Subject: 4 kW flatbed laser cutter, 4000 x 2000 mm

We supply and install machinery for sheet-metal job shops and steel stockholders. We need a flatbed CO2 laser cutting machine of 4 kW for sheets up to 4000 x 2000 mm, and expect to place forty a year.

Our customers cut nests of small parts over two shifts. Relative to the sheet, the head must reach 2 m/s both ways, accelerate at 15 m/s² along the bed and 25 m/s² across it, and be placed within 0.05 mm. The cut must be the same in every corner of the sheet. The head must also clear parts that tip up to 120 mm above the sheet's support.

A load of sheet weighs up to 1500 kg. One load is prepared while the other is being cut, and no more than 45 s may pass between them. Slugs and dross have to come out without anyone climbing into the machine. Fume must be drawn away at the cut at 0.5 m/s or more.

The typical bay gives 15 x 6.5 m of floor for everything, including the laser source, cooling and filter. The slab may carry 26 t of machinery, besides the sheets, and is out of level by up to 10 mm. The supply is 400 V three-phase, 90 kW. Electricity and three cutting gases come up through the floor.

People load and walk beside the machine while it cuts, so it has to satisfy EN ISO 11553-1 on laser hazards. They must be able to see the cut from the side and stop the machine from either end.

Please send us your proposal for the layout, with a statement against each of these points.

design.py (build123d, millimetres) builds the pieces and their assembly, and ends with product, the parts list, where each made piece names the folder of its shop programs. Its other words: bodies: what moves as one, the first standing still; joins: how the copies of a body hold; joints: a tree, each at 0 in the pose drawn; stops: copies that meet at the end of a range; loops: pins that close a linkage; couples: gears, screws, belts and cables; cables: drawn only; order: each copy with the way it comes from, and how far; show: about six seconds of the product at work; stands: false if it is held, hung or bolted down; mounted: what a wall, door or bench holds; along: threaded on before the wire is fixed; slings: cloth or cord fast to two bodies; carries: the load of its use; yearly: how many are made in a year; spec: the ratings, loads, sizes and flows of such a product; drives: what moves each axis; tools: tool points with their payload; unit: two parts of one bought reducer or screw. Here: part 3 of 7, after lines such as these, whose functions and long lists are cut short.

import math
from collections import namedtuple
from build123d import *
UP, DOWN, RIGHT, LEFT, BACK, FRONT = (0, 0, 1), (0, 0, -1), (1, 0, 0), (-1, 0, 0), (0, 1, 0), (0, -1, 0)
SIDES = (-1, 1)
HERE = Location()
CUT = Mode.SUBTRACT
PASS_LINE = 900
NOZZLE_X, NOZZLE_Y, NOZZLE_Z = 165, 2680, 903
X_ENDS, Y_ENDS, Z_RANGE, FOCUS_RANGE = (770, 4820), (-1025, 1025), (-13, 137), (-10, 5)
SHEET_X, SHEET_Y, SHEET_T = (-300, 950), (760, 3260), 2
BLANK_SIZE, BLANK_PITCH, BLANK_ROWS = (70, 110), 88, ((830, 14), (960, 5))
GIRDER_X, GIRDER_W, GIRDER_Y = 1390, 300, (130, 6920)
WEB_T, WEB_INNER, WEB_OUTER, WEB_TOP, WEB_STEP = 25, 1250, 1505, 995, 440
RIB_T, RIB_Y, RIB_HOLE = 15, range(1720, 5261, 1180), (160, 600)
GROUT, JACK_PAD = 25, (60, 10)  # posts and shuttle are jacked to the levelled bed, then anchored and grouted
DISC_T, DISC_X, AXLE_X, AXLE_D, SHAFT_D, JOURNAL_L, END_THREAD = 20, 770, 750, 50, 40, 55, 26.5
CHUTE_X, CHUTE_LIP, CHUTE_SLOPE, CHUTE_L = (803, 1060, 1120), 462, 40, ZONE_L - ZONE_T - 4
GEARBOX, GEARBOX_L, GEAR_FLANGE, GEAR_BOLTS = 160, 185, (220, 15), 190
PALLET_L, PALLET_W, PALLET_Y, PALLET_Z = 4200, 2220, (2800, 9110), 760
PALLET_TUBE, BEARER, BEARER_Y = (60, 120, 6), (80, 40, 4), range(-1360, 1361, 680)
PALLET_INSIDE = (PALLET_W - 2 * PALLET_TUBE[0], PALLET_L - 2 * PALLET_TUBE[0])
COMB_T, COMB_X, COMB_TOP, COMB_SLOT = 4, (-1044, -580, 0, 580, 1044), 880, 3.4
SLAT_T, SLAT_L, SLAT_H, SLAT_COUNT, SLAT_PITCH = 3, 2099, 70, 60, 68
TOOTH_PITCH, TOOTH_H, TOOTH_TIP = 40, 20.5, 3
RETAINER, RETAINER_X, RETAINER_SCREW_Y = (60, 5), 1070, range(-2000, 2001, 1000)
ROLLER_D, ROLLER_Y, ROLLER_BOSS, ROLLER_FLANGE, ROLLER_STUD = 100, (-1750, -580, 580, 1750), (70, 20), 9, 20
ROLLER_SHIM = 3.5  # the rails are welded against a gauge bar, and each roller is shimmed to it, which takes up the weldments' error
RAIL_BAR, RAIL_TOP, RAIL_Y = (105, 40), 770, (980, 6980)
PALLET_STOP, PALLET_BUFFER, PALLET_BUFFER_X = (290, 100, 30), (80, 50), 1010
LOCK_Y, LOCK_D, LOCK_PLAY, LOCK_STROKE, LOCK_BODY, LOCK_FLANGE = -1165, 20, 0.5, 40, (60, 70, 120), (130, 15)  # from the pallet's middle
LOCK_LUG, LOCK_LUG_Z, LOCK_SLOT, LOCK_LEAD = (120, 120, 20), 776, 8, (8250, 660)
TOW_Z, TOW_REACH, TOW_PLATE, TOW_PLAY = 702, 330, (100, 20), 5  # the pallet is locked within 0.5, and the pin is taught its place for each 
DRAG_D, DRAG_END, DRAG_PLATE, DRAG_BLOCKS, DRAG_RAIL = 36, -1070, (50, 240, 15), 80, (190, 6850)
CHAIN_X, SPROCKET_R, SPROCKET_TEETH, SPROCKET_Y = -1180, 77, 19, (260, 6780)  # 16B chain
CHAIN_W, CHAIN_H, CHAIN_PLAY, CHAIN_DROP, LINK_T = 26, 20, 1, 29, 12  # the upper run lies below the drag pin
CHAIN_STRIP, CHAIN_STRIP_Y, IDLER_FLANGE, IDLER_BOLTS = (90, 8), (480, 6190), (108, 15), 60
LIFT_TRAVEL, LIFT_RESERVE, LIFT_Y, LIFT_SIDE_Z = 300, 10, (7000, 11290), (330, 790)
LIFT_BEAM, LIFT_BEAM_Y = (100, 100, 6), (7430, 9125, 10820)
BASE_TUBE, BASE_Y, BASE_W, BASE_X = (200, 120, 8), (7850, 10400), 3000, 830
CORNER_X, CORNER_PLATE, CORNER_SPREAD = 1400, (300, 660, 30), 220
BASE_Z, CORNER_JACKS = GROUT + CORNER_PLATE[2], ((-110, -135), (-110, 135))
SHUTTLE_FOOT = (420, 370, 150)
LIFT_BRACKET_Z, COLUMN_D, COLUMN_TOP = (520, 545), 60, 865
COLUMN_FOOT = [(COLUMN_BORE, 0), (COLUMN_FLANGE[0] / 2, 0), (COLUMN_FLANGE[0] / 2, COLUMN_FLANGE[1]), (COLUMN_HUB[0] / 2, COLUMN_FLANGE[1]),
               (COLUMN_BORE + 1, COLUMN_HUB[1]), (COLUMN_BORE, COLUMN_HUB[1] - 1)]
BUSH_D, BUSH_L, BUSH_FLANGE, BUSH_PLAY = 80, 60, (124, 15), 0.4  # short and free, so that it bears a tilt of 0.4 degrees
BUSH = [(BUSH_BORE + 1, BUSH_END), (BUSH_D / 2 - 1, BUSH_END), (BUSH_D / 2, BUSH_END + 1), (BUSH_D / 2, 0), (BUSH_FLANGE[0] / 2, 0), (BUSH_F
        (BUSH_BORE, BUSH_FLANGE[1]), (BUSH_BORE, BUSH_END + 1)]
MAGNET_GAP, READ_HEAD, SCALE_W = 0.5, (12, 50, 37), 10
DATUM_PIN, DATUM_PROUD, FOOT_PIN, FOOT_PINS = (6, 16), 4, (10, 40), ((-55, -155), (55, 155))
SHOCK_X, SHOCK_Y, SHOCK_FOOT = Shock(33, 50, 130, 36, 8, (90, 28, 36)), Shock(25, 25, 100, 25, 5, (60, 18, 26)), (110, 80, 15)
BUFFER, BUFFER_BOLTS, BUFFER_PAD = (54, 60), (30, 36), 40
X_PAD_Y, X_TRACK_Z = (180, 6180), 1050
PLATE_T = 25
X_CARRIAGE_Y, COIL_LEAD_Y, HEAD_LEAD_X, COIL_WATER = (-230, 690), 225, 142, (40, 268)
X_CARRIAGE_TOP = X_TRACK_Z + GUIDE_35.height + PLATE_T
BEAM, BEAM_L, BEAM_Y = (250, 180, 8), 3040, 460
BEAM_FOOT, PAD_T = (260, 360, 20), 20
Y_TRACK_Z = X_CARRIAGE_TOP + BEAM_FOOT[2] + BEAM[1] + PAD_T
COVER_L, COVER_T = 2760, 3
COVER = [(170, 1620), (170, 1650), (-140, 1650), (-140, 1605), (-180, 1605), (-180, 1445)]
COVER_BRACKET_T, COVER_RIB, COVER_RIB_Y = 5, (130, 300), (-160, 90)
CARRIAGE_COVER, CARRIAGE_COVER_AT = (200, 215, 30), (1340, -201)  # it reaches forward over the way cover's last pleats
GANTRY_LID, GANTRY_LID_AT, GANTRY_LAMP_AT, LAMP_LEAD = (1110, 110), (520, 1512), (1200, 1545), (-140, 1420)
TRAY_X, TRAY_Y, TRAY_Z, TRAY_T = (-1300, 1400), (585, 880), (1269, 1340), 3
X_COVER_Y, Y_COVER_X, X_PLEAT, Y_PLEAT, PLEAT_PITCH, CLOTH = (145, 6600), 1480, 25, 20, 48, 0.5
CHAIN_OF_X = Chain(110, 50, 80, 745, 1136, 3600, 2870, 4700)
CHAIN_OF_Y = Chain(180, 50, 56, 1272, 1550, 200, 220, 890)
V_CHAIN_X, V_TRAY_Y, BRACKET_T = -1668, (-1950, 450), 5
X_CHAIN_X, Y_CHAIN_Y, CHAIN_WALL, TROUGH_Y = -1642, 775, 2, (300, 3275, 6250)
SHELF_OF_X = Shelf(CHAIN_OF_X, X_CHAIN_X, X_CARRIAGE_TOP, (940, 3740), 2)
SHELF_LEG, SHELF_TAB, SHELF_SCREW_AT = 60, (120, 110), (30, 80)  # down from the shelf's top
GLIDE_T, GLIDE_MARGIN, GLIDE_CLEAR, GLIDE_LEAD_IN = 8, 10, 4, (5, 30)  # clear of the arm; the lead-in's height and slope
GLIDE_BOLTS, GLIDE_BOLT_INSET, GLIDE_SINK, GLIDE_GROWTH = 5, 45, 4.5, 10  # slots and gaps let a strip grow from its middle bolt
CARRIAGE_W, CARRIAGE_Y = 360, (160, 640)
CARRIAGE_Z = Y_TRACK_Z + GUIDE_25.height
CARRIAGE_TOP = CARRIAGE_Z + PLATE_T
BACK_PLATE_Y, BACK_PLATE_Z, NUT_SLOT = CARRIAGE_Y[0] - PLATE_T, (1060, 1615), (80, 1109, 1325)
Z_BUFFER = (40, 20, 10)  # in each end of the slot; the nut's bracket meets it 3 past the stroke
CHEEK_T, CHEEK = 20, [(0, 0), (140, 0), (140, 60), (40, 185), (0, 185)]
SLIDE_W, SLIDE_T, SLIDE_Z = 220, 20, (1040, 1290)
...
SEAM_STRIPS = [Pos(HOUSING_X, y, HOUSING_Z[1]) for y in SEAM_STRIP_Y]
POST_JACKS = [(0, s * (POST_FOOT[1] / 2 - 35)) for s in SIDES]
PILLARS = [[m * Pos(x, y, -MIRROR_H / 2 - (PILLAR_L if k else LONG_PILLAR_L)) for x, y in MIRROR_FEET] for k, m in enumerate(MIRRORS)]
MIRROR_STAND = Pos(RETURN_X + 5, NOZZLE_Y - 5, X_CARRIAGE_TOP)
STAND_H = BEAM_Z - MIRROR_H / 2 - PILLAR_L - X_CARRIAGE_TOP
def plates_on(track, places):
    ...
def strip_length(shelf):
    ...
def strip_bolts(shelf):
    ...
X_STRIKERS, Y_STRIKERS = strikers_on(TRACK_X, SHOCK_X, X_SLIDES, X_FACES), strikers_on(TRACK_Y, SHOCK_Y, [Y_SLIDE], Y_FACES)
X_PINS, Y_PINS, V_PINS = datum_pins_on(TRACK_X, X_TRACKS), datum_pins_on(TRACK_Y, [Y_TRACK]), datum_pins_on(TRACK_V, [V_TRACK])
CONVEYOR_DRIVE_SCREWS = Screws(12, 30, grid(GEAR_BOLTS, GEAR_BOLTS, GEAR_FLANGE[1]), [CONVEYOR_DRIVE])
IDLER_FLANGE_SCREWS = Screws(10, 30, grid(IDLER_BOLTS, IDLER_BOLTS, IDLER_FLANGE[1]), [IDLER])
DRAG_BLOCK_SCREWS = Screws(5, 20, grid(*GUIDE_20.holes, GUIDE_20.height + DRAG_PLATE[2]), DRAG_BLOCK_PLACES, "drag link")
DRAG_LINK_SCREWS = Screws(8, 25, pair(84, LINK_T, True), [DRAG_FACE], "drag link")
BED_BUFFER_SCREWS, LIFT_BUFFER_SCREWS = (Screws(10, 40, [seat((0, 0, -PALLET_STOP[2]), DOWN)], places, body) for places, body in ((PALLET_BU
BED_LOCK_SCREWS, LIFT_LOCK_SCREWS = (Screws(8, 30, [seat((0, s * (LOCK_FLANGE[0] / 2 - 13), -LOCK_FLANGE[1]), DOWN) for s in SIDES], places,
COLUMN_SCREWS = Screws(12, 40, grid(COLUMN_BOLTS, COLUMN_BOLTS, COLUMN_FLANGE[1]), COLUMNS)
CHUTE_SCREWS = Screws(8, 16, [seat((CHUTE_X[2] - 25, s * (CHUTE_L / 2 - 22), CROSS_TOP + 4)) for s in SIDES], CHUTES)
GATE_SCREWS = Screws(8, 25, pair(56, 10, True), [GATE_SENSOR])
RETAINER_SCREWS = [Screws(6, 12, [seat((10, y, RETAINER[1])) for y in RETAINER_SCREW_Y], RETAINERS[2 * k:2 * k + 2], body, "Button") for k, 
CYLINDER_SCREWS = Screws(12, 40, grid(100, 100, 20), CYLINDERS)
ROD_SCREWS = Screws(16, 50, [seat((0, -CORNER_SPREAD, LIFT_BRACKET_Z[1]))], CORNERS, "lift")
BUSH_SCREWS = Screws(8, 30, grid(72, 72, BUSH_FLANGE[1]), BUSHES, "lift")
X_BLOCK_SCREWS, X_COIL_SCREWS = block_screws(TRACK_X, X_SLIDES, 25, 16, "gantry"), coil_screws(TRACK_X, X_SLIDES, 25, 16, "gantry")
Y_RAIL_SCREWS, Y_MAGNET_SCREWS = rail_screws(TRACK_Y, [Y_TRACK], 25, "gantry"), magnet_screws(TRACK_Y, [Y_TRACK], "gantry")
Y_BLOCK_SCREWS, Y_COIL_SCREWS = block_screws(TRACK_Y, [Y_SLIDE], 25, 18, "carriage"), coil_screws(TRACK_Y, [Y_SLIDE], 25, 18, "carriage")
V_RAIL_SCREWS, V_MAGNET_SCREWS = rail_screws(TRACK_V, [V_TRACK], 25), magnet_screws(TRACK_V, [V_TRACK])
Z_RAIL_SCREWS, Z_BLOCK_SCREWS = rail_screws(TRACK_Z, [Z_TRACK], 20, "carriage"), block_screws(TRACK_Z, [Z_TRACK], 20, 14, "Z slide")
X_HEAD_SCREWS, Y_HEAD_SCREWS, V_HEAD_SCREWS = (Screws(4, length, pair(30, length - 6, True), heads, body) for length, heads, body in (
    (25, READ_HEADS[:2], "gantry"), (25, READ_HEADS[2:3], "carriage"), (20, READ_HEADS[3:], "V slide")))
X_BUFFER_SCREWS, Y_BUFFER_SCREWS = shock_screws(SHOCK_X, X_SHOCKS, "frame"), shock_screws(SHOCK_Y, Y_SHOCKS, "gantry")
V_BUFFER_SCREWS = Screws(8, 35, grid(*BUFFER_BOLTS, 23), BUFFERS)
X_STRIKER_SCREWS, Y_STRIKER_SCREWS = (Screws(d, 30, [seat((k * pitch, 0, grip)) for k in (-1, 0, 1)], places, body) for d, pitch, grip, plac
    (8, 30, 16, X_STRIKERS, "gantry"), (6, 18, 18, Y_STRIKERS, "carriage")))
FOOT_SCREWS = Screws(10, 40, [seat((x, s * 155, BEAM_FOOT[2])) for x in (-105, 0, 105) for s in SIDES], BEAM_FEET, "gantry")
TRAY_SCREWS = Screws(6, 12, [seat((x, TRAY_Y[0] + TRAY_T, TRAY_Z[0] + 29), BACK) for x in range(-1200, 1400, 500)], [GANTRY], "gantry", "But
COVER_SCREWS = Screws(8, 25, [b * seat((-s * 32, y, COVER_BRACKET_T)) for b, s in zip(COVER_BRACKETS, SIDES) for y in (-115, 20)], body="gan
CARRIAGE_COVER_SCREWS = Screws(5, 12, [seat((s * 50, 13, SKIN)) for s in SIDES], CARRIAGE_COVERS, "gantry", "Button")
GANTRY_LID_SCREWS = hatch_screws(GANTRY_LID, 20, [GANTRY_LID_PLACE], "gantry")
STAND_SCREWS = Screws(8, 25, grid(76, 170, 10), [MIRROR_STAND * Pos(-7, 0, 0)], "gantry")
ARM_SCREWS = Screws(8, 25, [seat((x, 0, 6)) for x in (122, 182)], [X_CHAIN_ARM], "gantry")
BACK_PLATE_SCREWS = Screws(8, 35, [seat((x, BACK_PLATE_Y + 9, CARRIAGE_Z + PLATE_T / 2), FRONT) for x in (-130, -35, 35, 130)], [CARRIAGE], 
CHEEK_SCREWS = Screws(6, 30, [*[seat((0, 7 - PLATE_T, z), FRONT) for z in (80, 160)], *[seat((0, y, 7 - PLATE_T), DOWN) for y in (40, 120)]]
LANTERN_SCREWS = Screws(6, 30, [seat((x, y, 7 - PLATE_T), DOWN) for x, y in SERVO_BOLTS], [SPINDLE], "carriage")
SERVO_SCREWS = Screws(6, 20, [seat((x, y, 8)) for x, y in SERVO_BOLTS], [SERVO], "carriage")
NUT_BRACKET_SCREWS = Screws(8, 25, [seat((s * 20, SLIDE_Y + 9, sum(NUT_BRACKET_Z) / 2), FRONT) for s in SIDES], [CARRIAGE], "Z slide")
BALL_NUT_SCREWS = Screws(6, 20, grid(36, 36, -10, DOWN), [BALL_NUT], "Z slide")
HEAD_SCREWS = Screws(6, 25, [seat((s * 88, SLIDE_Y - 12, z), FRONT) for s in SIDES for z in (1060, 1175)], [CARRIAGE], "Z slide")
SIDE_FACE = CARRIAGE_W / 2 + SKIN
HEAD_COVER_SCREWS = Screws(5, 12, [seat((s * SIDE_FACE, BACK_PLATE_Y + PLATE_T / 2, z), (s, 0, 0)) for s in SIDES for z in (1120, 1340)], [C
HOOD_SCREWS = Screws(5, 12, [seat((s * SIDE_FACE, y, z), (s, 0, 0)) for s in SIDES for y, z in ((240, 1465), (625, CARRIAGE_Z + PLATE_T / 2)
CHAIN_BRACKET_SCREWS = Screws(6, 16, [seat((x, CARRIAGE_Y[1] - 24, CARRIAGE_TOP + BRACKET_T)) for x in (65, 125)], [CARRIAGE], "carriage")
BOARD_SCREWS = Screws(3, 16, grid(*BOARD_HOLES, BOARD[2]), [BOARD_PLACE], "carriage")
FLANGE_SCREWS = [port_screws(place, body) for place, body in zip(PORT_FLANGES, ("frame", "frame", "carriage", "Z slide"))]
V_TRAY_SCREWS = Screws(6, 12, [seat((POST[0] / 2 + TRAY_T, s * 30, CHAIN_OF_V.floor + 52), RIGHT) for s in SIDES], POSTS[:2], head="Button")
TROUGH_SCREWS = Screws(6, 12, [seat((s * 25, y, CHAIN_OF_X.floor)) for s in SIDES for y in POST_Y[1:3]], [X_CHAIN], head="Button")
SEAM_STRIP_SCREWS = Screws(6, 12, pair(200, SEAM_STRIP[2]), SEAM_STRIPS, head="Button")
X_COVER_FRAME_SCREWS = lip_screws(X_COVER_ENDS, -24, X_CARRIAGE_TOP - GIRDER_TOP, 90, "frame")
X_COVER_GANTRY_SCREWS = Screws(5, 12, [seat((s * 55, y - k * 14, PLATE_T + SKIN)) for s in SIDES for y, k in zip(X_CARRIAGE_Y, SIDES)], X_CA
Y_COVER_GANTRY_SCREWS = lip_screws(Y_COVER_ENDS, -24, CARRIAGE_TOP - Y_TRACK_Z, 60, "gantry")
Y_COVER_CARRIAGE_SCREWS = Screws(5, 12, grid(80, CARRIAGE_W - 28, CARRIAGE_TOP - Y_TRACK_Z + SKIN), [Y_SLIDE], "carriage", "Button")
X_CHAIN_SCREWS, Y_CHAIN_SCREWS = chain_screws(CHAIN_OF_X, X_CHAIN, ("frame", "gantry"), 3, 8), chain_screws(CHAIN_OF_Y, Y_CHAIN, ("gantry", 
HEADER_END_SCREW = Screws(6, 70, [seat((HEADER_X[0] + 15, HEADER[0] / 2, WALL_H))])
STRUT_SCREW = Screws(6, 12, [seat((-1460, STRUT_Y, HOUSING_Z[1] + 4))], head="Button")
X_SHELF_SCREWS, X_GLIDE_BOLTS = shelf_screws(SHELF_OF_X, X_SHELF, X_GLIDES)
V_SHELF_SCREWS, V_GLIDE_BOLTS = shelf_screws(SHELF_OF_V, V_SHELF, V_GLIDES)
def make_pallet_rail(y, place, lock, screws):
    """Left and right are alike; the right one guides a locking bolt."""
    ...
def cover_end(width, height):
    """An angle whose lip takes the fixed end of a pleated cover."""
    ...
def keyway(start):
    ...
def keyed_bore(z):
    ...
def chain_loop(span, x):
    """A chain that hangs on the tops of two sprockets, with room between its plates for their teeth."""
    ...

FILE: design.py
def gearbox():
    block(about(GEAR_FLANGE[0]), about(GEAR_FLANGE[0]), (0, GEAR_FLANGE[1]), 15)
    block(about(GEARBOX), about(GEARBOX), (0, GEARBOX_L - 2), 15)
    block((60, 105), (130, 240), (60, 150), 8)
    disc(60.1, (0, GEARBOX_L), CUT)
    clear(CONVEYOR_DRIVE_SCREWS, CONVEYOR_DRIVE)


def make_conveyor_gearmotor():
    """An IEC 71 motor with its fan cowl."""
    with BuildPart() as part:
        rounds(Plane.XZ, [(0, 105)], 146, (-GEARBOX / 2, -320))
        rounds(Plane.XZ, [(0, 105)], 154, (-300, -378))
        gearbox()
    return part.part


def make_pallet_gearmotor():
    """A servo motor on a 130 flange, 250 long with brake and encoder; it has no fan."""
    with BuildPart() as part:
        slab(Plane.XZ, about(130), about(130, 105), (-GEARBOX / 2, -295), 18)
        rounds(Plane.XZ, [(0, 105)], 100, (-295, -330))
        gearbox()
    return part.part


def make_hollow_shaft():
    with BuildPart() as part:
        disc(60, (0, GEARBOX_L))
        keyed_bore((0, GEARBOX_L))
    return part.part


def sprocket_teeth(z, teeth=SPROCKET_TEETH):
    """Teeth with a shoulder on each side for the chain's plates."""
    with BuildSketch(Plane.XY.offset(z - 7)) as sketch:
        Circle(SPROCKET_R + 8)
        with PolarLocations(SPROCKET_R + 2, teeth):
            Circle(10, mode=CUT)
    extrude(sketch.sketch, amount=14)
    disc(2 * (SPROCKET_R - 10), about(28, z))


def make_drive_sprocket():
    with BuildPart() as part:
        disc(70, (CHAIN_OFFSET - 14, 0))
        sprocket_teeth(CHAIN_OFFSET)
        keyed_bore((CHAIN_OFFSET - 14, 0))
    return part.part


def make_idler_sprocket():
    with BuildPart() as part:
        disc(60, (IDLER_FLANGE[1] + 0.5, WEB_INNER + CHAIN_X))
        sprocket_teeth(WEB_INNER + CHAIN_X)
        disc(SHAFT_D + 0.05, (0, IDLER_END), CUT)
    return part.part


IDLER_AXLE = [(0, 0), (IDLER_FLANGE[0] / 2 - 1, 0), (IDLER_FLANGE[0] / 2, 1), (IDLER_FLANGE[0] / 2, IDLER_FLANGE[1]), (SHAFT_D / 2 - 0.01, IDLER_FLANGE[1]),
              (SHAFT_D / 2 - 0.01, IDLER_END - 1), (SHAFT_D / 2 - 1, IDLER_END), (0, IDLER_END)]
SHAFT_HEAD = CHAIN_OFFSET - 14
SPROCKET_SHAFT = [(0, SHAFT_HEAD - 6), (24, SHAFT_HEAD - 6), (25, SHAFT_HEAD - 5), (25, SHAFT_HEAD), (SHAFT_D / 2 - 0.01, SHAFT_HEAD),
                  (SHAFT_D / 2 - 0.01, GEARBOX_L - 2), (SHAFT_D / 2 - 1, GEARBOX_L - 1), (0, GEARBOX_L - 1)]


def thread_relief(d):
    """The groove between a stud's thread and its shoulder at z = 0."""
    root, width = RELIEF[d]
    turned([(root / 2, -width), (d, -width), (d, 0), (root / 2, 0)], CUT)


def make_idler_axle():
    with BuildPart() as part:
        turned(IDLER_AXLE)
        tapped([seat((0, 0, IDLER_END))], 12, END_THREAD)
        clear(IDLER_FLANGE_SCREWS, IDLER)
    return part.part


def make_sprocket_shaft():
    with BuildPart() as part:
        turned(SPROCKET_SHAFT)
        keyway(CHAIN_OFFSET - 10)
        tapped([seat((0, 0, GEARBOX_L - 1))], 12, END_THREAD)
    return part.part


def make_shaft_washer():
    with BuildPart() as part:
        disc(56, (0, 6))
        disc(CLEARANCE[12], (0, 6), CUT)
    return part.part


def make_roller_chain():
    # Its rollers aren't drawn
    with BuildPart() as part:
        chain_loop(SPROCKET_Y[1] - SPROCKET_Y[0], 0)
    return part.part


def make_chain_strip():
    with BuildPart() as part:
        block((0, CHAIN_STRIP[0]), CHAIN_STRIP_Y, (-CHAIN_STRIP[1], 0))
    return part.part


def make_drag_plate():
    with BuildPart() as part:
        block(about(DRAG_PLATE[0]), about(DRAG_PLATE[1]), (-DRAG_PLATE[2], 0), 6)
        clear(DRAG_BLOCK_SCREWS, DRAG_FACE)
        tap(DRAG_LINK_SCREWS, DRAG_FACE, through=30)
    return part.part


def make_drag_pin():
    with BuildPart() as part:
        disc(DRAG_D, (0, DRAG_END - DRAG_FACE.position.X))
    return part.part


def make_drag_link():
    """The chain's ends are made fast to it; it straddles the drag pin's weld."""
    with BuildPart() as part:
        block((-15, CHAIN_DROP + CHAIN_H / 2), about(110), (0, LINK_T), 4)
        block((-40, DRAG_D / 2 + 8), about(DRAG_D + 16), (0, LINK_T), 20, CUT)
        clear(DRAG_LINK_SCREWS, DRAG_FACE)
    return part.part


def make_pallet_stop():
    w, h, t = PALLET_STOP
    with BuildPart() as part:
        slab(Plane.XZ, (0, w), (0, h), about(t))
        rounds(Plane.XZ, [(WEB_INNER - PALLET_BUFFER_X, h / 2)], CLEARANCE[10], about(t), CUT)
    return part.part


def make_pallet_buffer():
    d, length = PALLET_BUFFER
    with BuildPart() as part:
        turned([(0, 0), (d / 2, 0), (d / 2, length - 8), (d / 2 - 8, length), (0, length)])
        tap(BED_BUFFER_SCREWS, PALLET_BUFFERS[0])
    return part.part


def make_pallet_lock():
    w, length, h = LOCK_BODY
    with BuildPart() as part:
        block(about(w), about(LOCK_FLANGE[0]), (-LOCK_FLANGE[1], 0), 6)
        block(about(w), about(length), (-h, 0), 6)
        disc(LOCK_D + 0.1, (8 - h, 0), CUT)
        clear(BED_LOCK_SCREWS, LOCKS[0])
    return part.part


def make_lock_bolt():
    """Its cone draws the pallet to its place from as far as 6 away."""
    r, low, shoulder = LOCK_D / 2, 8 - LOCK_BODY[2] + LOCK_STROKE, RAIL_BAR[1] + 20
    with BuildPart() as part:
        turned([(0, low), (r, low), (r, shoulder), (r - 6, shoulder + 17), (0, shoulder + 17)])
    return part.part


def make_lock_lug():
    """Its slot lies across the rails, so that the bolt enters wherever the pallet stands within its rollers' side play."""
    w, length, t = LOCK_LUG
    with BuildPart() as part:
        block((PALLET_W / 2 - RAIL_X, PALLET_W / 2 - RAIL_X + w), about(length), (0, t))
        with BuildSketch():
            SlotCenterToCenter(LOCK_SLOT, LOCK_D + LOCK_PLAY)
        extrude(amount=t, mode=CUT)
    return part.part


def make_chute():
    """Steep enough for dross to slide; the fume passes over its top edge to the damper behind it."""
    lip, wall, foot = CHUTE_X
    top = CHUTE_LIP + (wall - lip) * math.tan(math.radians(CHUTE_SLOPE))
    with BuildPart() as part:
        folded(Plane.XZ, [(lip, CHUTE_LIP), (wall, top), (wall, CROSS_TOP), (foot, CROSS_TOP)], 4, about(CHUTE_L), 5)
        clear(CHUTE_SCREWS, CHUTES[-1])
    return part.part


def make_gate_sensor():
    with BuildPart() as part:
        lie = GATE_SENSOR.inverse() * Pos(GATE_SENSOR.position)
        add(lie * Solid.make_box(10, 76, 76, Plane((0, -38, -38))))
        add(lie * Solid.make_box(50, 30, 30, Plane((10, -15, -15))))
        add(lie * Solid.make_cylinder(24, 130, Plane((38, 0, 12))))
        clear(GATE_SCREWS, GATE_SENSOR)
    return part.part


def make_switch():
    with BuildPart() as part:
        block(about(36), about(40), (0, 20), 3)
        rounds(Plane.XY, [(-12, 0), (12, 0)], CLEARANCE[5], (0, 20), CUT)
    return part.part


# ---------------------------------------------------------------- pallets and shuttle table


def make_pallet_side():
    with BuildPart() as part:
        hollow_section(Plane.XZ, PALLET_TUBE, about(PALLET_L))
        tap(RETAINER_SCREWS[0], PALLET_SIDES[0], through=12)
    return part.part


def make_pallet_end():
    with BuildPart() as part:
        hollow_section(Plane.YZ, PALLET_TUBE, about(PALLET_INSIDE[0]))
    return part.part


def make_bearer():
    with BuildPart() as part:
        hollow_section(Plane.YZ, BEARER, about(PALLET_INSIDE[0]))
    return part.part


def make_comb():
    top, floor = COMB_TOP - PALLET_Z - BEARER[1], PASS_LINE - SLAT_H - PALLET_Z - BEARER[1]
    with BuildPart() as part:
        with BuildSketch(Plane.YZ.offset(-COMB_T / 2)):
            Rectangle(PALLET_INSIDE[1], top, align=(Align.CENTER, Align.MIN))
            with Locations(*[(y, floor) for y in SLAT_Y]):
                Rectangle(COMB_SLOT, top, align=(Align.CENTER, Align.MIN), mode=CUT)
        extrude(amount=COMB_T)
    return part.part


def make_slat():
    count = SLAT_L // TOOTH_PITCH
    tips = [(k - (count - 1) / 2) * TOOTH_PITCH for k in range(count)]
    teeth = [p for x in tips for p in ((x - TOOTH_PITCH / 2, SLAT_H - TOOTH_H), (x - TOOTH_TIP / 2, SLAT_H), (x + TOOTH_TIP / 2, SLAT_H))]
    with BuildPart() as part:
        prism(Plane.XZ, [(-SLAT_L / 2, 0), (-SLAT_L / 2, SLAT_H - TOOTH_H), *teeth, (tips[-1] + TOOTH_PITCH / 2, SLAT_H - TOOTH_H), (SLAT_L / 2, SLAT_H - TOOTH_H), (SLAT_L / 2, 0)], about(SLAT_T))
    return part.part


def make_slat_retainer():
    with BuildPart() as part:
        block(about(RETAINER[0]), about(PALLET_L), (0, RETAINER[1]))
        slots(RETAINER_SCREWS[0], RETAINERS[0], BACK)
    return part.part


def make_roller_boss():
    with BuildPart() as part:
        disc(ROLLER_BOSS[0], (0, ROLLER_BOSS[1]))
        disc(20, (0, ROLLER_BOSS[1]), CUT)
    return part.part


def make_roller_shim():
    with BuildPart() as part:
        disc(50, (0, ROLLER_SHIM))
        disc(20.5, (0, ROLLER_SHIM), CUT)
    return part.part


def make_track_roller():
    """A flanged stud roller; its flange runs 2.5 clear of the rail's edge, and is coned to find the next rail."""
    # Stud and ring are drawn as one, so the ring doesn't turn
    r = ROLLER_D / 2
    with BuildPart() as part:
        turned([(0, -ROLLER_STUD), (10, -ROLLER_STUD), (10, 0), (25, 0), (25, 1), (r + 10, 1), (r + 10, ROLLER_FLANGE - 4), (r, ROLLER_FLANGE), (r, 48), (r - 2, 50), (0, 50)])
        with BuildSketch(Plane.XY.offset(50)):
            RegularPolygon(7, 6, major_radius=False)
        extrude(amount=-12, mode=CUT)
    return part.part


def make_tow_plate():
    with BuildPart() as part:
        block(about(TOW_PLATE[0]), (-TOW_REACH - 50, 80), about(TOW_PLATE[1]), 10)
        block((-TOW_PLATE[0], 0), about(DRAG_D + TOW_PLAY, -TOW_REACH), about(TOW_PLATE[1]), 10, CUT)
    return part.part


def make_tow_spacer():
    with BuildPart() as part:
        block((-10, 40), (10, 50), (TOW_PLATE[1] / 2, PALLET_Z - TOW_Z))
    return part.part


def make_sheet():
    with BuildPart() as part:
        with BuildSketch():
            Rectangle(SHEET_X[1] - SHEET_X[0], SHEET_Y[1] - SHEET_Y[0], align=(Align.MAX, Align.MIN))
            with Locations(*[(-(k + 0.6) * BLANK_PITCH, y - SHEET_Y[0]) for y, count in BLANK_ROWS for k in range(count)]):
                RectangleRounded(*BLANK_SIZE, 12, mode=CUT)
        extrude(amount=SHEET_T)
    return part.part


def make_corner_plate():
    with BuildPart() as part:
        block(about(CORNER_PLATE[0]), about(CORNER_PLATE[1]), (GROUT, BASE_Z))
        rounds(Plane.XY, CORNER_JACKS, 20, (GROUT, BASE_Z), CUT)
        rounds(Plane.XY, corners(CORNER_PLATE[0] - 70, CORNER_PLATE[1] - 70), 22, (GROUT, BASE_Z), CUT)  # floor anchors
        for screws in (CYLINDER_SCREWS, COLUMN_SCREWS):
            tap(screws, CORNERS[0], through=55)
    return part.part


def make_base_cross_tube():
    with BuildPart() as part:
        hollow_section(Plane.YZ, BASE_TUBE, about(BASE_W))
    return part.part


def make_base_long_tube():
    with BuildPart() as part:
        hollow_section(Plane.XZ, BASE_TUBE, about(BASE_Y[1] - BASE_Y[0] - BASE_TUBE[0]))
    return part.part


def make_shuttle_foot():
    w, length, h = SHUTTLE_FOOT
    with BuildPart() as part:
        folded(Plane.XZ, [(w / 2, 0), (w / 2, h - 20), (-w / 2, h - 20), (-w / 2, 0)], 6, (0, length), 8)
    return part.part


def make_guide_column():
    with BuildPart() as part:
        disc(COLUMN_D, (1, COLUMN_TOP - BASE_Z))
    return part.part


def make_column_foot():
    """Bore and sole are turned in one setting, so that the column stands square on the ground plate."""
    with BuildPart() as part:
        turned(COLUMN_FOOT)
        clear(COLUMN_SCREWS, COLUMNS[0])
    return part.part


def make_guide_bush():
    with BuildPart() as part:
        turned(BUSH)
        clear(BUSH_SCREWS, BUSHES[0])
    return part.part


def make_cylinder_barrel():
    with BuildPart() as part:
        block(about(130), about(130), (0, 20), 12)
        disc(66, (20, 400))
        disc(78, (400, 440))
        block((30, 60), about(40), (25, 75), 4)  # the load-holding valve, with its coil
        rounds(Plane.XY, [(48, 0)], 24, (75, 125))
        disc(32.1, (50, 440), CUT)
        clear(CYLINDER_SCREWS, CYLINDERS[0])
    return part.part


def make_piston_rod():
    with BuildPart() as part:
        disc(32, (50 + LIFT_RESERVE, LIFT_BRACKET_Z[0] - BASE_Z))
        tap(ROD_SCREWS, CYLINDERS[0])
    return part.part


def make_lift_side():
    with BuildPart() as part:
        slab(Plane.YZ, (0, LIFT_Y[1] - LIFT_Y[0]), (0, LIFT_SIDE_Z[1] - LIFT_SIDE_Z[0]), about(WEB_T), 20)
        rounds(Plane.YZ, [(LOCK_LEAD[0] - LIFT_Y[0], LOCK_LEAD[1] - LIFT_SIDE_Z[0])], 30, about(WEB_T), CUT)
    return part.part


def make_lift_rail():
    return make_pallet_rail(LIFT_Y, LIFT_RAILS[2], LOCKS[1], LIFT_LOCK_SCREWS)


def make_lift_beam():
    with BuildPart() as part:
        hollow_section(Plane.YZ, LIFT_BEAM, about(2 * WEB_INNER))
    return part.part


def make_lift_bracket():
    with BuildPart() as part:
        block((-90, BRACKET_REACH), about(CORNER_PLATE[1] - 40), (0, PLATE_T))
        rounds(Plane.XY, [(0, CORNER_SPREAD)], BUSH_D + 6, (0, PLATE_T), CUT)  # wide, so that the bush is set to its column
        clear(ROD_SCREWS, LIFT_BRACKETS[0])
        tap(BUSH_SCREWS, LIFT_BRACKETS[0], through=45)
    return part.part


def make_lift_gusset():
    with BuildPart() as part:
        prism(Plane.XZ, [(BRACKET_REACH, 0), (-80, 0), (-80, -30), (BRACKET_REACH - 30, -180), (BRACKET_REACH, -180)], about(RIB_T))
    return part.part


def make_power_pack():
    with BuildPart() as part:
        block(about(700), about(420), (0, 160), 20)
        rounds(Plane.YZ, [(-70, 230)], 170, (-300, 80))
        block((80, 220), (-140, 0), (160, 300), 10)
        block((-250, 250), (60, 180), (160, 260), 6)
    return part.part


# ---------------------------------------------------------------- guides, motors and scales, all bought


def rail_groove(guide, s, play, y, mode):
    block(about(6 - 2 * play, s * (guide.rail_w / 2 + 0.5)), y, about(0.25 * guide.rail_h - 2 * play, 0.62 * guide.rail_h), mode=mode)


def make_rail(guide, ends, screws, place):
    with BuildPart() as part:
        block(about(guide.rail_w), ends, (0, guide.rail_h))
        for s in SIDES:
            rail_groove(guide, s, 0, ends, CUT)
        clear(screws, place, sunk=True)
    return part.part


def make_block(guide):
    along = about(guide.block_l)
    with BuildPart() as part:
        block(about(guide.block_w), along, (guide.height / 7, guide.height), 2)
        block(about(guide.rail_w + 0.1), along, (0, guide.rail_h + 0.05), mode=CUT)
        for s in SIDES:
            rail_groove(guide, s, 0.05, along, Mode.ADD)
        rounds(Plane.XY, corners(*guide.holes), guide.screw, (guide.height - 1.5 * guide.screw - 1, guide.height), CUT)
    return part.part


def make_magnet_plate(track, screws, place):
    motor = track.motor
    with BuildPart() as part:
        block(about(motor.track_w), about(motor.plate_l - 0.2), (0, motor.base))
        block(about(motor.coil_w - 4), about(motor.plate_l - 0.2), (motor.base, motor.magnet))
        clear(screws, plates_on(track, [place])[0])
    return part.part


def make_coil(track):
    motor, top = track.motor, track.guide.height
    with BuildPart() as part:
        block(about(motor.coil_w), about(motor.coil_l), (motor.magnet + MAGNET_GAP, top), 4)
        rounds(Plane.XY, corners(*motor.holes), motor.screw, (top - 1.5 * motor.screw - 1, top), CUT)
    return part.part


def make_scale(track):
    with BuildPart() as part:
        block(about(SCALE_W - 2), track.ends, (0, track.guide.height - READ_HEAD[2] - 1))
    return part.part


def make_read_head():
    with BuildPart() as part:
        block(about(READ_HEAD[0]), about(READ_HEAD[1]), (-READ_HEAD[2], 0), 2)
        rounds(Plane.XY, [(0, -15), (0, 15)], 4, (-8, 0), CUT)
    return part.part


def make_buffer(guide, screws, place):
    """Its pad reaches over the rail's end, so that it stops a block that is still on the rail."""
    with BuildPart() as part:
        block(about(BUFFER[0]), about(BUFFER[1]), (0, guide.height - 2), 3)
        block(about(BUFFER[0] - 6), (BUFFER[1] / 2, BUFFER[1] / 2 + BUFFER_PAD), (guide.rail_h + 1, guide.height - 2))
        clear(screws, place, sunk=True)
    return part.part


def make_shock_absorber(shock, screws, place):
    # Its rod moves only in a crash, and is drawn as one with it
    (w, length, t), axis, tube = SHOCK_FOOT, [(0, shock.axis)], shock.stroke + 10
    with BuildPart() as part:
        for y, half, top in (((-tube - 10 - length, -tube - 10), w / 2, t), ((-tube - 10 - length, -tube - 10), shock.d / 2 + 8, shock.axis + shock.d / 2 + 2)):
            block(about(2 * half), y, (0, top), 4)
        for d, span in ((shock.d, (tube, tube + shock.length)), (12, (10, tube)), (shock.d - 8, (0, 10))):
            rounds(Plane.XZ, axis, d, span)
        clear(screws, place)
    return part.part


def make_striker(shock, screws, place):
    w, length, h = shock.striker
    with BuildPart() as part:
        block(about(w), about(length), (-h, 0))
        tap(screws, place)
    return part.part


def make_x_striker():
    return make_striker(SHOCK_X, X_STRIKER_SCREWS, X_STRIKERS[0])


def make_y_striker():
    return make_striker(SHOCK_Y, Y_STRIKER_SCREWS, Y_STRIKERS[0])


def make_way_cover(y, half, pleat, z, lip_z, screws, place):
    """A pleated cover, open below, from y[0] to y[1], with a lip at each end."""
    # Drawn with fewer pleats than it needs to be drawn right out
    folds = 2 * round((y[1] - y[0]) / PLEAT_PITCH)
    sections = []
    for k in range(folds + 1):
        w, top, at = half - pleat * (k % 2), lip_z + SKIN - 0.5 - pleat * (k % 2), y[0] + k * (y[1] - y[0]) / folds
        outline = [(-w, z), (-w, top), (w, top), (w, z), (w - CLOTH, z), (w - CLOTH, top - CLOTH), (CLOTH - w, top - CLOTH), (CLOTH - w, z)]
        sections.append(Face(Wire.make_polygon([(a, at, b) for a, b in outline])))
    with BuildPart() as part:
        loft(sections, ruled=True)
        for end, s in zip(y, SIDES):
            block(about(2 * half - 80), (end - s * 3, end + s * 28), (lip_z, lip_z + SKIN))
        for pattern in screws:
            clear(pattern, place)
    return part.part


def make_x_way_cover(y):
    return make_way_cover(y, GIRDER_W / 2 + X_PLEAT, X_PLEAT, 6, X_CARRIAGE_TOP - X_TRACK_Z, (X_COVER_FRAME_SCREWS, X_COVER_GANTRY_SCREWS), X_TRACKS[0])


def make_y_way_cover(y):
    return make_way_cover(y, BEAM[0] / 2 + Y_PLEAT + 1, Y_PLEAT, 6, CARRIAGE_TOP - Y_TRACK_Z, (Y_COVER_GANTRY_SCREWS, Y_COVER_CARRIAGE_SCREWS), Y_TRACK)

def make_cable_chain(chain, screws, place):
    """Link plates along both sides, a pair of cross bars at each link, and a bracket at each end."""
    r, mid, h = (chain.deck - chain.floor + chain.height) / 2 - chain.height / 2, (chain.deck + chain.floor + chain.height) / 2, chain.height
    with BuildLine() as way:
        Line((chain.fixed, mid - r), (chain.loop, mid - r))
        ThreePointArc((chain.loop, mid - r), (chain.loop + r, mid), (chain.loop, mid + r))
        Line((chain.loop, mid + r), (chain.moving, mid + r))
    path = way.wire()
    count = round((path.length - 200) / chain.pitch)
    spots = [(100 + k * (path.length - 200) / count) / path.length for k in range(count + 1)]
    links = [Location(path @ t, math.degrees(math.atan2((path % t).Y, (path % t).X))) for t in spots]
    with BuildPart() as part:
        with BuildSketch(mode=Mode.PRIVATE) as band:
            trace(way.line, h)
            with Locations(*[link * Pos(chain.pitch / 2, 0) for link in links[:-1]]):
                Circle(h / 6, mode=CUT)
        for x in (-chain.width / 2, chain.width / 2 - CHAIN_WALL):
            extrude(Plane.YZ.offset(x) * band.sketch, amount=CHAIN_WALL, dir=RIGHT)
        with BuildSketch(Plane.YZ):
            with Locations(*[link * Pos(0, s * (h / 2 - 2.5)) for link in links for s in SIDES]):
                Rectangle(0.4 * chain.pitch, CHAIN_WALL)
        extrude(amount=chain.width / 2 - 1, both=True)
        for y, z, pattern in zip((chain.fixed, chain.moving), (chain.floor, chain.deck), screws):
            block(about(chain.width - 2), (y, y + 70), (z, z + 3))
            clear(pattern, place)
    return part.part


# ---------------------------------------------------------------- gantry


def make_x_carriage():
    with BuildPart() as part:
        block(about(GIRDER_W + 2), X_CARRIAGE_Y, (0, PLATE_T), 6)
        for screws in (X_BLOCK_SCREWS, X_COIL_SCREWS, X_HEAD_SCREWS, X_STRIKER_SCREWS):
            clear(screws, *X_CARRIAGES, sunk=True)
        pin_holes(FOOT_DOWELS[:2], FOOT_PIN, X_CARRIAGES[0], through=True)
        rounds(Plane.XY, [(0, COIL_LEAD_Y)], 22, (0, PLATE_T), CUT)
        rounds(Plane.XY, [(s * x, y) for x, y in ((HEAD_LEAD_X, COIL_LEAD_Y), COIL_WATER) for s in SIDES], 9, (0, PLATE_T), CUT)
        tap(FOOT_SCREWS, *X_CARRIAGES, through=50)
        for screws in (COVER_SCREWS, STAND_SCREWS, ARM_SCREWS):
            tap(screws, *X_CARRIAGES, through=40)
        for screws in (CARRIAGE_COVER_SCREWS, X_COVER_GANTRY_SCREWS):
            tap(screws, *X_CARRIAGES)
    return part.part


def make_beam_foot():
    with BuildPart() as part:
        block(about(BEAM_FOOT[0]), about(BEAM_FOOT[1]), (0, BEAM_FOOT[2]))
        clear(FOOT_SCREWS, BEAM_FEET[0])
        pin_holes(FOOT_DOWELS[:2], FOOT_PIN, BEAM_FEET[0], through=True)  # reamed with the carriage once the gantry is square
    return part.part


def make_gantry_beam():
    with BuildPart() as part:
        hollow_section(Plane.YZ, BEAM, about(BEAM_L))
        tap(TRAY_SCREWS, GANTRY_BEAM, through=14)
    return part.part


def make_y_track_pad():
    with BuildPart() as part:
        block(about(BEAM[0]), about(BEAM_L - 20), (-PAD_T, 0))
        for screws in (Y_RAIL_SCREWS, Y_MAGNET_SCREWS, Y_BUFFER_SCREWS):
            tap(screws, Y_TRACK, through=45)
        pin_holes(Y_PINS, DATUM_PIN, Y_TRACK)
    return part.part


def make_y_cover_end():
    with BuildPart() as part:
        cover_end(BEAM[0] - 30, CARRIAGE_TOP - Y_TRACK_Z)
        tap(Y_COVER_GANTRY_SCREWS, Y_COVER_ENDS[0], through=12)
    return part.part


def hatch_opening(size, hatch, screws, place=HERE):
    """The opening behind a screwed cover of that size, with holes for its clinch nuts."""
    slab(Plane(place.inverse() * hatch), about(size[0] - 2 * HATCH_LAP), about(size[1] - min(2 * HATCH_LAP, size[1] / 4)), (-COVER_T, 1), 15, CUT)
    holes(screws.seen_from([place]), CLINCH[0], screws.length)


def make_hatch(size, screws, place):
    with BuildPart() as part:
        block(about(size[0]), about(size[1]), (0, SKIN), 8)
        clear(screws, place)
    return part.part


def make_gantry_cover():
    with BuildPart() as part:
        folded(Plane.YZ, COVER, COVER_T, about(COVER_L))
        hatch_opening(GANTRY_LID, GANTRY_LID_PLACE, GANTRY_LID_SCREWS, GANTRY)
        holes([GANTRY.inverse() * GANTRY_LAMP], 22.3, COVER_T)
    return part.part


def make_gantry_lid():
    """It opens the way to the last mirror's adjusters."""
    return make_hatch(GANTRY_LID, GANTRY_LID_SCREWS, GANTRY_LID_PLACE)


def make_gantry_lamp():
    with BuildPart() as part:
        turned([(0, -25), (11.15, -25), (11.15, 0), (20, 0), (20, 4), (16, 6), (13, 12), (0, 14)])
    return part.part


def make_cover_bracket(s):
    """The cover's end wall, which stands on an X carriage; the left one is slotted for the beam's bellows."""
    t, top, step, rear = COVER_BRACKET_T, COVER[1][1] - COVER_T - X_CARRIAGE_TOP, COVER[3][1] - COVER_T - X_CARRIAGE_TOP - 5, COVER[0][0] - 10
    with BuildPart() as part:
        folded(Plane.XZ, [(0, top), (0, 0), (-s * 55, 0)][::-s], t, (-rear, -COVER[-1][0] - COVER_T - 1), 6)
        block(about(20), (COVER[-1][0], COVER[2][0] + COVER_T + 4), (step, top), mode=CUT)
        if s < 0:
            slab(Plane.YZ, (-60, rear + 60), about(116, BEAM_Z - X_CARRIAGE_TOP), about(20), 30, CUT)
            rounds(Plane.YZ, [(LAMP_LEAD[0], LAMP_LEAD[1] - X_CARRIAGE_TOP)], 13, about(20), CUT)
        rounds(Plane.YZ, [(0, WIRE_Z - X_CARRIAGE_TOP)], WIRE_HOLE, about(20), CUT)
        clear(COVER_SCREWS, COVER_BRACKETS[s > 0])
    return part.part


def make_left_cover_bracket():
    return make_cover_bracket(-1)


def make_right_cover_bracket():
    return make_cover_bracket(1)


def make_cover_rib():
    w, h = COVER_RIB
    with BuildPart() as part:
        prism(Plane.XZ, [(0, 0), (0, 12 - h), (15, 12 - h), (w, -20), (w, 0)], about(COVER_BRACKET_T))
    return part.part


def make_carriage_cover():
    w, length, h = CARRIAGE_COVER
    with BuildPart() as part:
        folded(Plane.YZ, [(-length, 8), (-length, h - SKIN), (0, h - SKIN), (0, 0), (23, 0)], SKIN, about(w))
        clear(CARRIAGE_COVER_SCREWS, CARRIAGE_COVERS[0])
    return part.part


def make_chain_tray():
    with BuildPart() as part:
        folded(Plane.YZ, [(TRAY_Y[0], TRAY_Z[0] + 45), (TRAY_Y[0], TRAY_Z[0]), (TRAY_Y[1], TRAY_Z[0]), (TRAY_Y[1], TRAY_Z[1])], TRAY_T, TRAY_X, LONG_BEND)
        slots(TRAY_SCREWS, GANTRY, RIGHT)
        clear(Y_CHAIN_SCREWS[0], GANTRY)
    return part.part


def make_chain_arm():
    with BuildPart() as part:
        block((-CHAIN_OF_X.width / 2, 202), about(80), (0, CHAIN_OF_X.deck - X_CARRIAGE_TOP), 8)
        clear(ARM_SCREWS, X_CHAIN_ARM)
        tap(X_CHAIN_SCREWS[1], X_CHAIN_ARM, through=12)
    return part.part


def make_chain_trough(y):
    with BuildPart() as part:
        w, z = CHAIN_OF_X.width / 2 + 10, CHAIN_OF_X.floor - 3
        folded(Plane.XZ, [(-w, z + 60), (-w, z), (w, z), (w, z + 60)], 3, (-y[0], -y[1]), LONG_BEND)
        slots(TROUGH_SCREWS, X_CHAIN, BACK)
        if y[0] < CHAIN_OF_X.fixed < y[1]:
            clear(X_CHAIN_SCREWS[0], X_CHAIN)
    return part.part


def make_front_chain_trough():
    return make_chain_trough(TROUGH_Y[:2])


def make_rear_chain_trough():
    return make_chain_trough(TROUGH_Y[1:])


def make_chain_shelf(shelf, place, screws, bolts):
    """A channel, open below, with a tab down each of two posts."""
    half, tabs = shelf.x - POST_FACE, [about(SHELF_TAB[0], y) for y in SHELF_POST_Y]
    front, rear = min(shelf.glide[0], tabs[0][0]), max(shelf.glide[1], tabs[1][1])
    with BuildPart() as part:
        folded(Plane.XZ, [(half, -SHELF_LEG), (half, 0), (-half, 0), (-half, -SHELF_LEG)], TRAY_T, (-front, -rear), LONG_BEND)
        for y in tabs:
            block((-half, TRAY_T - half), y, (-SHELF_TAB[1], -SHELF_LEG))
        fillet(part.edges().filter_by(Axis.X).group_by(Axis.Z)[0], 8)
        slots(screws, place, BACK)
        clear(bolts, place)
    return part.part


def make_glide_strip(shelf):
    (high, slope), end, width, bolts = GLIDE_LEAD_IN, strip_length(shelf) / 2, about(shelf.chain.width + 2 * GLIDE_MARGIN), strip_bolts(shelf)
    with BuildPart() as part:
        side = [(end, 0), (end, GLIDE_T - high), (end - high / math.tan(math.radians(slope)), GLIDE_T)]
        prism(Plane.YZ, [*side, *[(-y, z) for y, z in side[::-1]]], width)
        for across, depth in ((COUNTERBORE[6], GLIDE_SINK), (CLEARANCE[6], GLIDE_T)):
            with BuildSketch(Plane.XY.offset(GLIDE_T)):
                Circle(across / 2)
                with Locations(*[(x, y) for x, y in bolts if y]):
                    SlotCenterToCenter(GLIDE_GROWTH, across, rotation=90)
            extrude(amount=-depth, mode=CUT)
    return part.part


def make_x_chain_shelf():
    return make_chain_shelf(SHELF_OF_X, X_SHELF, X_SHELF_SCREWS, X_GLIDE_BOLTS)


def make_x_glide_strip():
    return make_glide_strip(SHELF_OF_X)


def make_stand_foot():
    with BuildPart() as part:
        block(about(104, -7), about(196), (0, 10), 8)
        clear(STAND_SCREWS, MIRROR_STAND)
    return part.part


def make_stand_tube():
    with BuildPart() as part:
        hollow_section(Plane.XY, MIRROR_POST, (10, STAND_H - 15))
    return part.part


def pillar_holes(pillars, place, depth):
    holes([place.inverse() * p for p in pillars], 8, depth)


def make_stand_head():
    with BuildPart() as part:
        block((-60, 65), about(130), (STAND_H - 15, STAND_H), 8)
        pillar_holes(PILLARS[3], MIRROR_STAND, 15)
    return part.part


# ---------------------------------------------------------------- Y carriage and Z slide


def make_y_carriage():
    with BuildPart() as part:
        block(about(CARRIAGE_W), CARRIAGE_Y, (CARRIAGE_Z, CARRIAGE_TOP))
        rounds(Plane.XY, [(0, SCREW_Y)], 28, (CARRIAGE_Z, CARRIAGE_TOP), CUT)
        rounds(Plane.XY, [Y_COIL_LEAD], 18, (CARRIAGE_Z, CARRIAGE_TOP), CUT)
        rounds(Plane.XY, [Y_HEAD_LEAD, *Y_COIL_WATER], 9, (CARRIAGE_Z, CARRIAGE_TOP), CUT)
        for screws in (Y_BLOCK_SCREWS, Y_COIL_SCREWS, Y_HEAD_SCREWS, Y_STRIKER_SCREWS, CHEEK_SCREWS, LANTERN_SCREWS):
            clear(screws, CARRIAGE, sunk=True)
        for screws in (BACK_PLATE_SCREWS, HOOD_SCREWS, CHAIN_BRACKET_SCREWS, BOARD_SCREWS, Y_COVER_CARRIAGE_SCREWS):
            tap(screws, CARRIAGE)
    return part.part


def make_back_plate():
    with BuildPart() as part:
        block(about(CARRIAGE_W), (BACK_PLATE_Y, CARRIAGE_Y[0]), BACK_PLATE_Z)
        slab(Plane.XZ, about(NUT_SLOT[0]), NUT_SLOT[1:], (-BACK_PLATE_Y, -CARRIAGE_Y[0]), 10, CUT)
        slab(Plane.XZ, about(36, HOSE_PORT[0]), about(90, HOSE_PORT[1]), (-BACK_PLATE_Y, -CARRIAGE_Y[0]), 10, CUT)
        for screws in (BACK_PLATE_SCREWS, CHEEK_SCREWS):
            clear(screws, CARRIAGE, sunk=True)
        for screws in (Z_RAIL_SCREWS, HEAD_COVER_SCREWS):
            tap(screws, CARRIAGE)
        tapped([CARRIAGE.inverse() * p for p in PILLARS[4]], 8, PILLAR_STUD + 3)
    return part.part


def make_cheek():
    with BuildPart() as part:
        prism(Plane.YZ, CHEEK, about(CHEEK_T))
        tap(CHEEK_SCREWS, CHEEKS[0])
        holes(HOOD_SCREWS.seen_from(CHEEKS[:1]), 5, CHEEK_T + SKIN)
    return part.part


def make_lantern():
    """Holds the screw's bearings below and centres the motor above; a cross hole reaches each hub of the coupling."""
    with BuildPart() as part:
        turned(LANTERN)
        for plane, hub in zip((Plane.XZ, Plane.YZ), COUPLING_HUBS):
            rounds(plane, [(0, COUPLING_Z + hub)], 26, (0, -LANTERN_D), CUT)
        tap(LANTERN_SCREWS, SPINDLE)
        tap(SERVO_SCREWS, SPINDLE)
    return part.part


def make_thrust_outer():
    with BuildPart() as part:
        turned([(12.5, 0), (THRUST[1] / 2, 0), (THRUST[1] / 2, THRUST[2]), (12.5, THRUST[2])])
    return part.part


def make_thrust_inner():
    with BuildPart() as part:
        turned([(THRUST[0] / 2, 0), (12.45, 0), (12.45, THRUST[2]), (THRUST[0] / 2, THRUST[2])])
    return part.part


def make_thrust_shim():
    bore, t = THRUST_SHIM
    with BuildPart() as part:
        disc(THRUST[1], (0, t))
        disc(bore, (0, t), CUT)
    return part.part


def make_ball_screw():
    with BuildPart() as part:
        turned([(0, SCREW_END - CARRIAGE_TOP), (SCREW_D / 2, SCREW_END - CARRIAGE_TOP), (SCREW_D / 2, 0), (THRUST[0] / 2, 0), (THRUST[0] / 2, 35), (6, 35), (6, 55), (0, 55)])
    return part.part


def make_ball_nut():
    with BuildPart() as part:
        disc(64, (-10, 0))
        disc(NUT_D - 0.04, (0, 45))
        disc(SCREW_D + 0.06, (-10, 45), CUT)
        clear(BALL_NUT_SCREWS, BALL_NUT)
    return part.part


def make_lock_nut():
    with BuildPart() as part:
        disc(24, (0, 10))
        disc(THRUST[0], (0, 10), CUT)
    return part.part


def make_coupling():
    r, length, bore = COUPLING[0] / 2, COUPLING[1], SERVO_SHAFT[0] / 2
    with BuildPart() as part:
        turned([(6, 0), (r, 0), (r, 13), (r - 3, 13), (r - 3, length - 13), (r, length - 13), (r, length), (bore, length), (bore, length / 2), (6, length / 2)])
    return part.part


def make_z_buffer():
    w, depth, h = Z_BUFFER
    with BuildPart() as part:
        block(about(w), about(depth), (0, h), 3)
    return part.part


def make_servo_motor():
    with BuildPart() as part:
        block(about(80), about(80), (0, 8), 5)
        with BuildSketch(Plane.XY.offset(8)):
            Rectangle(80, 80)
            with Locations(*corners(80, 80)):
                Rectangle(30, 30, mode=CUT)
        extrude(amount=150)
        disc(66, (158, 190))
        block((-15, 15), (30, 58), (112, 142), 3)
        disc(SERVO_SPIGOT - 0.04, (-3, 0))
        disc(40.6, (5, 150), CUT)
        disc(SERVO_SHAFT[0] + 0.1, (-3, 5), CUT)
        clear(SERVO_SCREWS, SERVO)
    return part.part


def make_servo_rotor():
    with BuildPart() as part:
        disc(SERVO_SHAFT[0], (-SERVO_SHAFT[1], 6))
        disc(40, (6, 149))
    return part.part


def make_z_slide():
    with BuildPart() as part:
        block(about(SLIDE_W), (SLIDE_Y, SLIDE_Y + SLIDE_T), SLIDE_Z)
        for screws in (Z_BLOCK_SCREWS, NUT_BRACKET_SCREWS):
            clear(screws, CARRIAGE, sunk=True)
        tap(HEAD_SCREWS, CARRIAGE, through=35)
    return part.part


def make_nut_bracket():
    with BuildPart() as part:
        block(about(NUT_BRACKET_W), (SLIDE_Y + SLIDE_T - SCREW_Y, 38), (0, NUT_BRACKET_Z[1] - NUT_BRACKET_Z[0]))
        disc(NUT_D, (0, 40), CUT)
        tap(NUT_BRACKET_SCREWS, BALL_NUT)
        tap(BALL_NUT_SCREWS, BALL_NUT)
    return part.part


def make_cutting_head():
    with BuildPart() as part:
        block(about(HEAD_W), (HEAD_FRONT, SLIDE_Y), HEAD_Z, 10)
        block(about(200), (SLIDE_Y - 12, SLIDE_Y), (1045, 1190))
        block(about(110), (HEAD_FRONT - 6, HEAD_FRONT), about(50, LENS_Z + 8))
        turned([(0, HEAD_Z[0]), (0, NOZZLE_Z + 20), (16, NOZZLE_Z + 20), (20, NOZZLE_Z + 35), (42, HEAD_Z[0] - 20), (42, HEAD_Z[0])])
        turned([(0, NOZZLE_Z + 20), (5, NOZZLE_Z + 20), (20, HEAD_Z[0] + 60), (20, HEAD_Z[1]), (0, HEAD_Z[1])], CUT)
        disc(64.1, (LENS_Z + FOCUS_RANGE[0] - 12, LENS_Z + FOCUS_RANGE[1] + 12), CUT)
        clear(HEAD_SCREWS, CARRIAGE)
        tap(FLANGE_SCREWS[3], CARRIAGE)
    return part.part


def make_lens_cartridge():
    with BuildPart() as part:
        disc(64, about(22))
        disc(45.5, about(22), CUT)
        turned([(0, -3), (25.4, -3), (25.4, 3), (12, 5), (0, 5.5)])
    return part.part


def make_nozzle():
    with BuildPart() as part:
        turned([(1, 0), (2.5, 0), (14, 13), (14, 20), (5, 20)])
    return part.part


def make_head_cover():
    w, c = SIDE_FACE, 25
    with BuildPart() as part:
        folded(Plane.XY, [(-w, CARRIAGE_Y[0]), (-w, HEAD_COVER_Y + c), (c - w, HEAD_COVER_Y), (w - c, HEAD_COVER_Y), (w, HEAD_COVER_Y + c), (w, CARRIAGE_Y[0])], SKIN, HEAD_COVER_Z)
        slab(Plane.XZ, about(HEAD_WINDOW[0]), (HEAD_COVER_Z[0] - 20, HEAD_WINDOW[1]), about(10, -HEAD_COVER_Y), 10, CUT)
        clear(HEAD_COVER_SCREWS, CARRIAGE)
    return part.part


def make_hood():
    w, low, tab = SIDE_FACE, CARRIAGE_Z + 2, CARRIAGE_Y[1]
    with BuildPart() as part:
        folded(Plane.XZ, [(w, low), (w, HOOD_TOP), (-w, HOOD_TOP), (-w, low)], SKIN, (-HOOD_Y[0], -HOOD_Y[1]))
        prism(Plane.YZ, [(HOOD_Y[0], low), (tab - 32, low), (tab - 32, HOOD_SKIRT[0]), (HOOD_Y[0], HOOD_SKIRT[0])], about(2 * w), mode=CUT)
        prism(Plane.YZ, [(tab, low), (HOOD_Y[1], low), (HOOD_Y[1], HOOD_SKIRT[1]), (tab + 40, HOOD_SKIRT[1]), (tab, HOOD_SKIRT[1] - 20)], about(2 * w), mode=CUT)
        block(about(130), (SCREW_Y - 52, SCREW_Y + 120), about(10, HOOD_TOP), 10, CUT)
        clear(HOOD_SCREWS, CARRIAGE)
    return part.part


def make_hood_end():
    with BuildPart() as part:
        slab(Plane.XZ, about(CARRIAGE_W), (HOOD_SKIRT[1], HOOD_TOP - SKIN), about(SKIN), 2.5)
    return part.part


CAP_OUTLINE = [(CAP_Y[1], HOOD_TOP), (CAP_Y[1], CAP_TOP), (CAP_Y[0] + 25, CAP_TOP), (CAP_Y[0], CAP_TOP - 25), (CAP_Y[0], HOOD_TOP)]


def make_motor_cap():
    with BuildPart() as part:
        folded(Plane.YZ, CAP_OUTLINE, SKIN, (CAP_X[0] + 6, CAP_X[1] - SKIN))
    return part.part


def make_cap_side():
    with BuildPart() as part:
        prism(Plane.YZ, CAP_OUTLINE, (0, SKIN), 3)
    return part.part


def make_chain_bracket():
    rear, deck = CARRIAGE_Y[1], CHAIN_OF_Y.deck - BRACKET_T
    with BuildPart() as part:
        folded(Plane.YZ, [(rear - 45, CARRIAGE_TOP), (rear + 4, CARRIAGE_TOP), (rear + 4, deck), (Y_CHAIN_Y + CHAIN_OF_Y.width / 2, deck)], BRACKET_T, (50, 140))
        clear(CHAIN_BRACKET_SCREWS, CARRIAGE)
        tap(Y_CHAIN_SCREWS[1], CARRIAGE, through=12)
    return part.part


def make_distribution_board():
    with BuildPart() as part:
        block(about(BOARD[0]), about(BOARD[1]), (0, BOARD[2]))
        rounds(Plane.XY, corners(*BOARD_HOLES), 3.2, (0, BOARD[2]), CUT)
    return part.part


def make_board_spacer():
    with BuildPart() as part:
        disc(6, (-BOARD_LIFT, 0))
        disc(3.2, (-BOARD_LIFT, 0), CUT)
    return part.part


# ---------------------------------------------------------------- housing and optics


def make_housing_half(y, place, screws=()):
    # The channel is two angles, welded along its top and dressed flush
    w, (low, top) = HOUSING_W / 2, (z - V_TRACK_Z for z in HOUSING_Z)
    with BuildPart() as part:
        folded(Plane.XZ, [(w, low), (w, top), (0, top)], HOUSING_T, about(y[1] - y[0]), 6)
        for pattern in (SEAM_STRIP_SCREWS, *screws):
            tap(pattern, place, through=pattern.length + 2)
    return part.part


def make_front_outer_housing():
    return make_housing_half(HOUSING_Y[:2], HOUSING_HALVES[0])


def make_front_inner_housing():
    return make_housing_half(HOUSING_Y[:2], HOUSING_HALVES[1], (HEADER_END_SCREW, STRUT_SCREW))


def make_rear_housing():
    return make_housing_half(HOUSING_Y[1:], HOUSING_HALVES[3])


def make_seam_strip():
    w, length, t = SEAM_STRIP
    with BuildPart() as part:
        block(about(w), about(length), (0, t), 3)
        clear(SEAM_STRIP_SCREWS, SEAM_STRIPS[0])
    return part.part


def make_v_track_plate():
    with BuildPart() as part:
        block(about(HOUSING_W - 2 * HOUSING_T), V_TRACK_Y, (-PAD_T, 0))
        for screws in (V_RAIL_SCREWS, V_MAGNET_SCREWS, V_BUFFER_SCREWS):
            tap(screws, V_TRACK, through=45)
        pin_holes(V_PINS, DATUM_PIN, V_TRACK)
    return part.part


def make_closing_plate():
    with BuildPart() as part:
        block(about(HOUSING_W - 2 * HOUSING_T), (V_TRACK_Y[1], HOUSING_Y[2]), (0, CLOSING_T))
        pillar_holes(PILLARS[0], HOUSING, CLOSING_T)
    return part.part


def make_post():
    with BuildPart() as part:
        hollow_section(Plane.XY, POST, (GROUT + POST_FOOT[2], POST_TOP))
        for screws in (V_TRAY_SCREWS, X_SHELF_SCREWS, V_SHELF_SCREWS):
            tap(screws, POSTS[1], through=14)
    return part.part


def make_post_foot():
    z = GROUT, GROUT + POST_FOOT[2]
    with BuildPart() as part:
        block(about(POST_FOOT[0]), about(POST_FOOT[1]), z, 15)
        rounds(Plane.XY, corners(POST_FOOT[0] - 80, POST_FOOT[1] - 70), 22, z, CUT)  # floor anchors
        rounds(Plane.XY, POST_JACKS, 20, z, CUT)
    return part.part
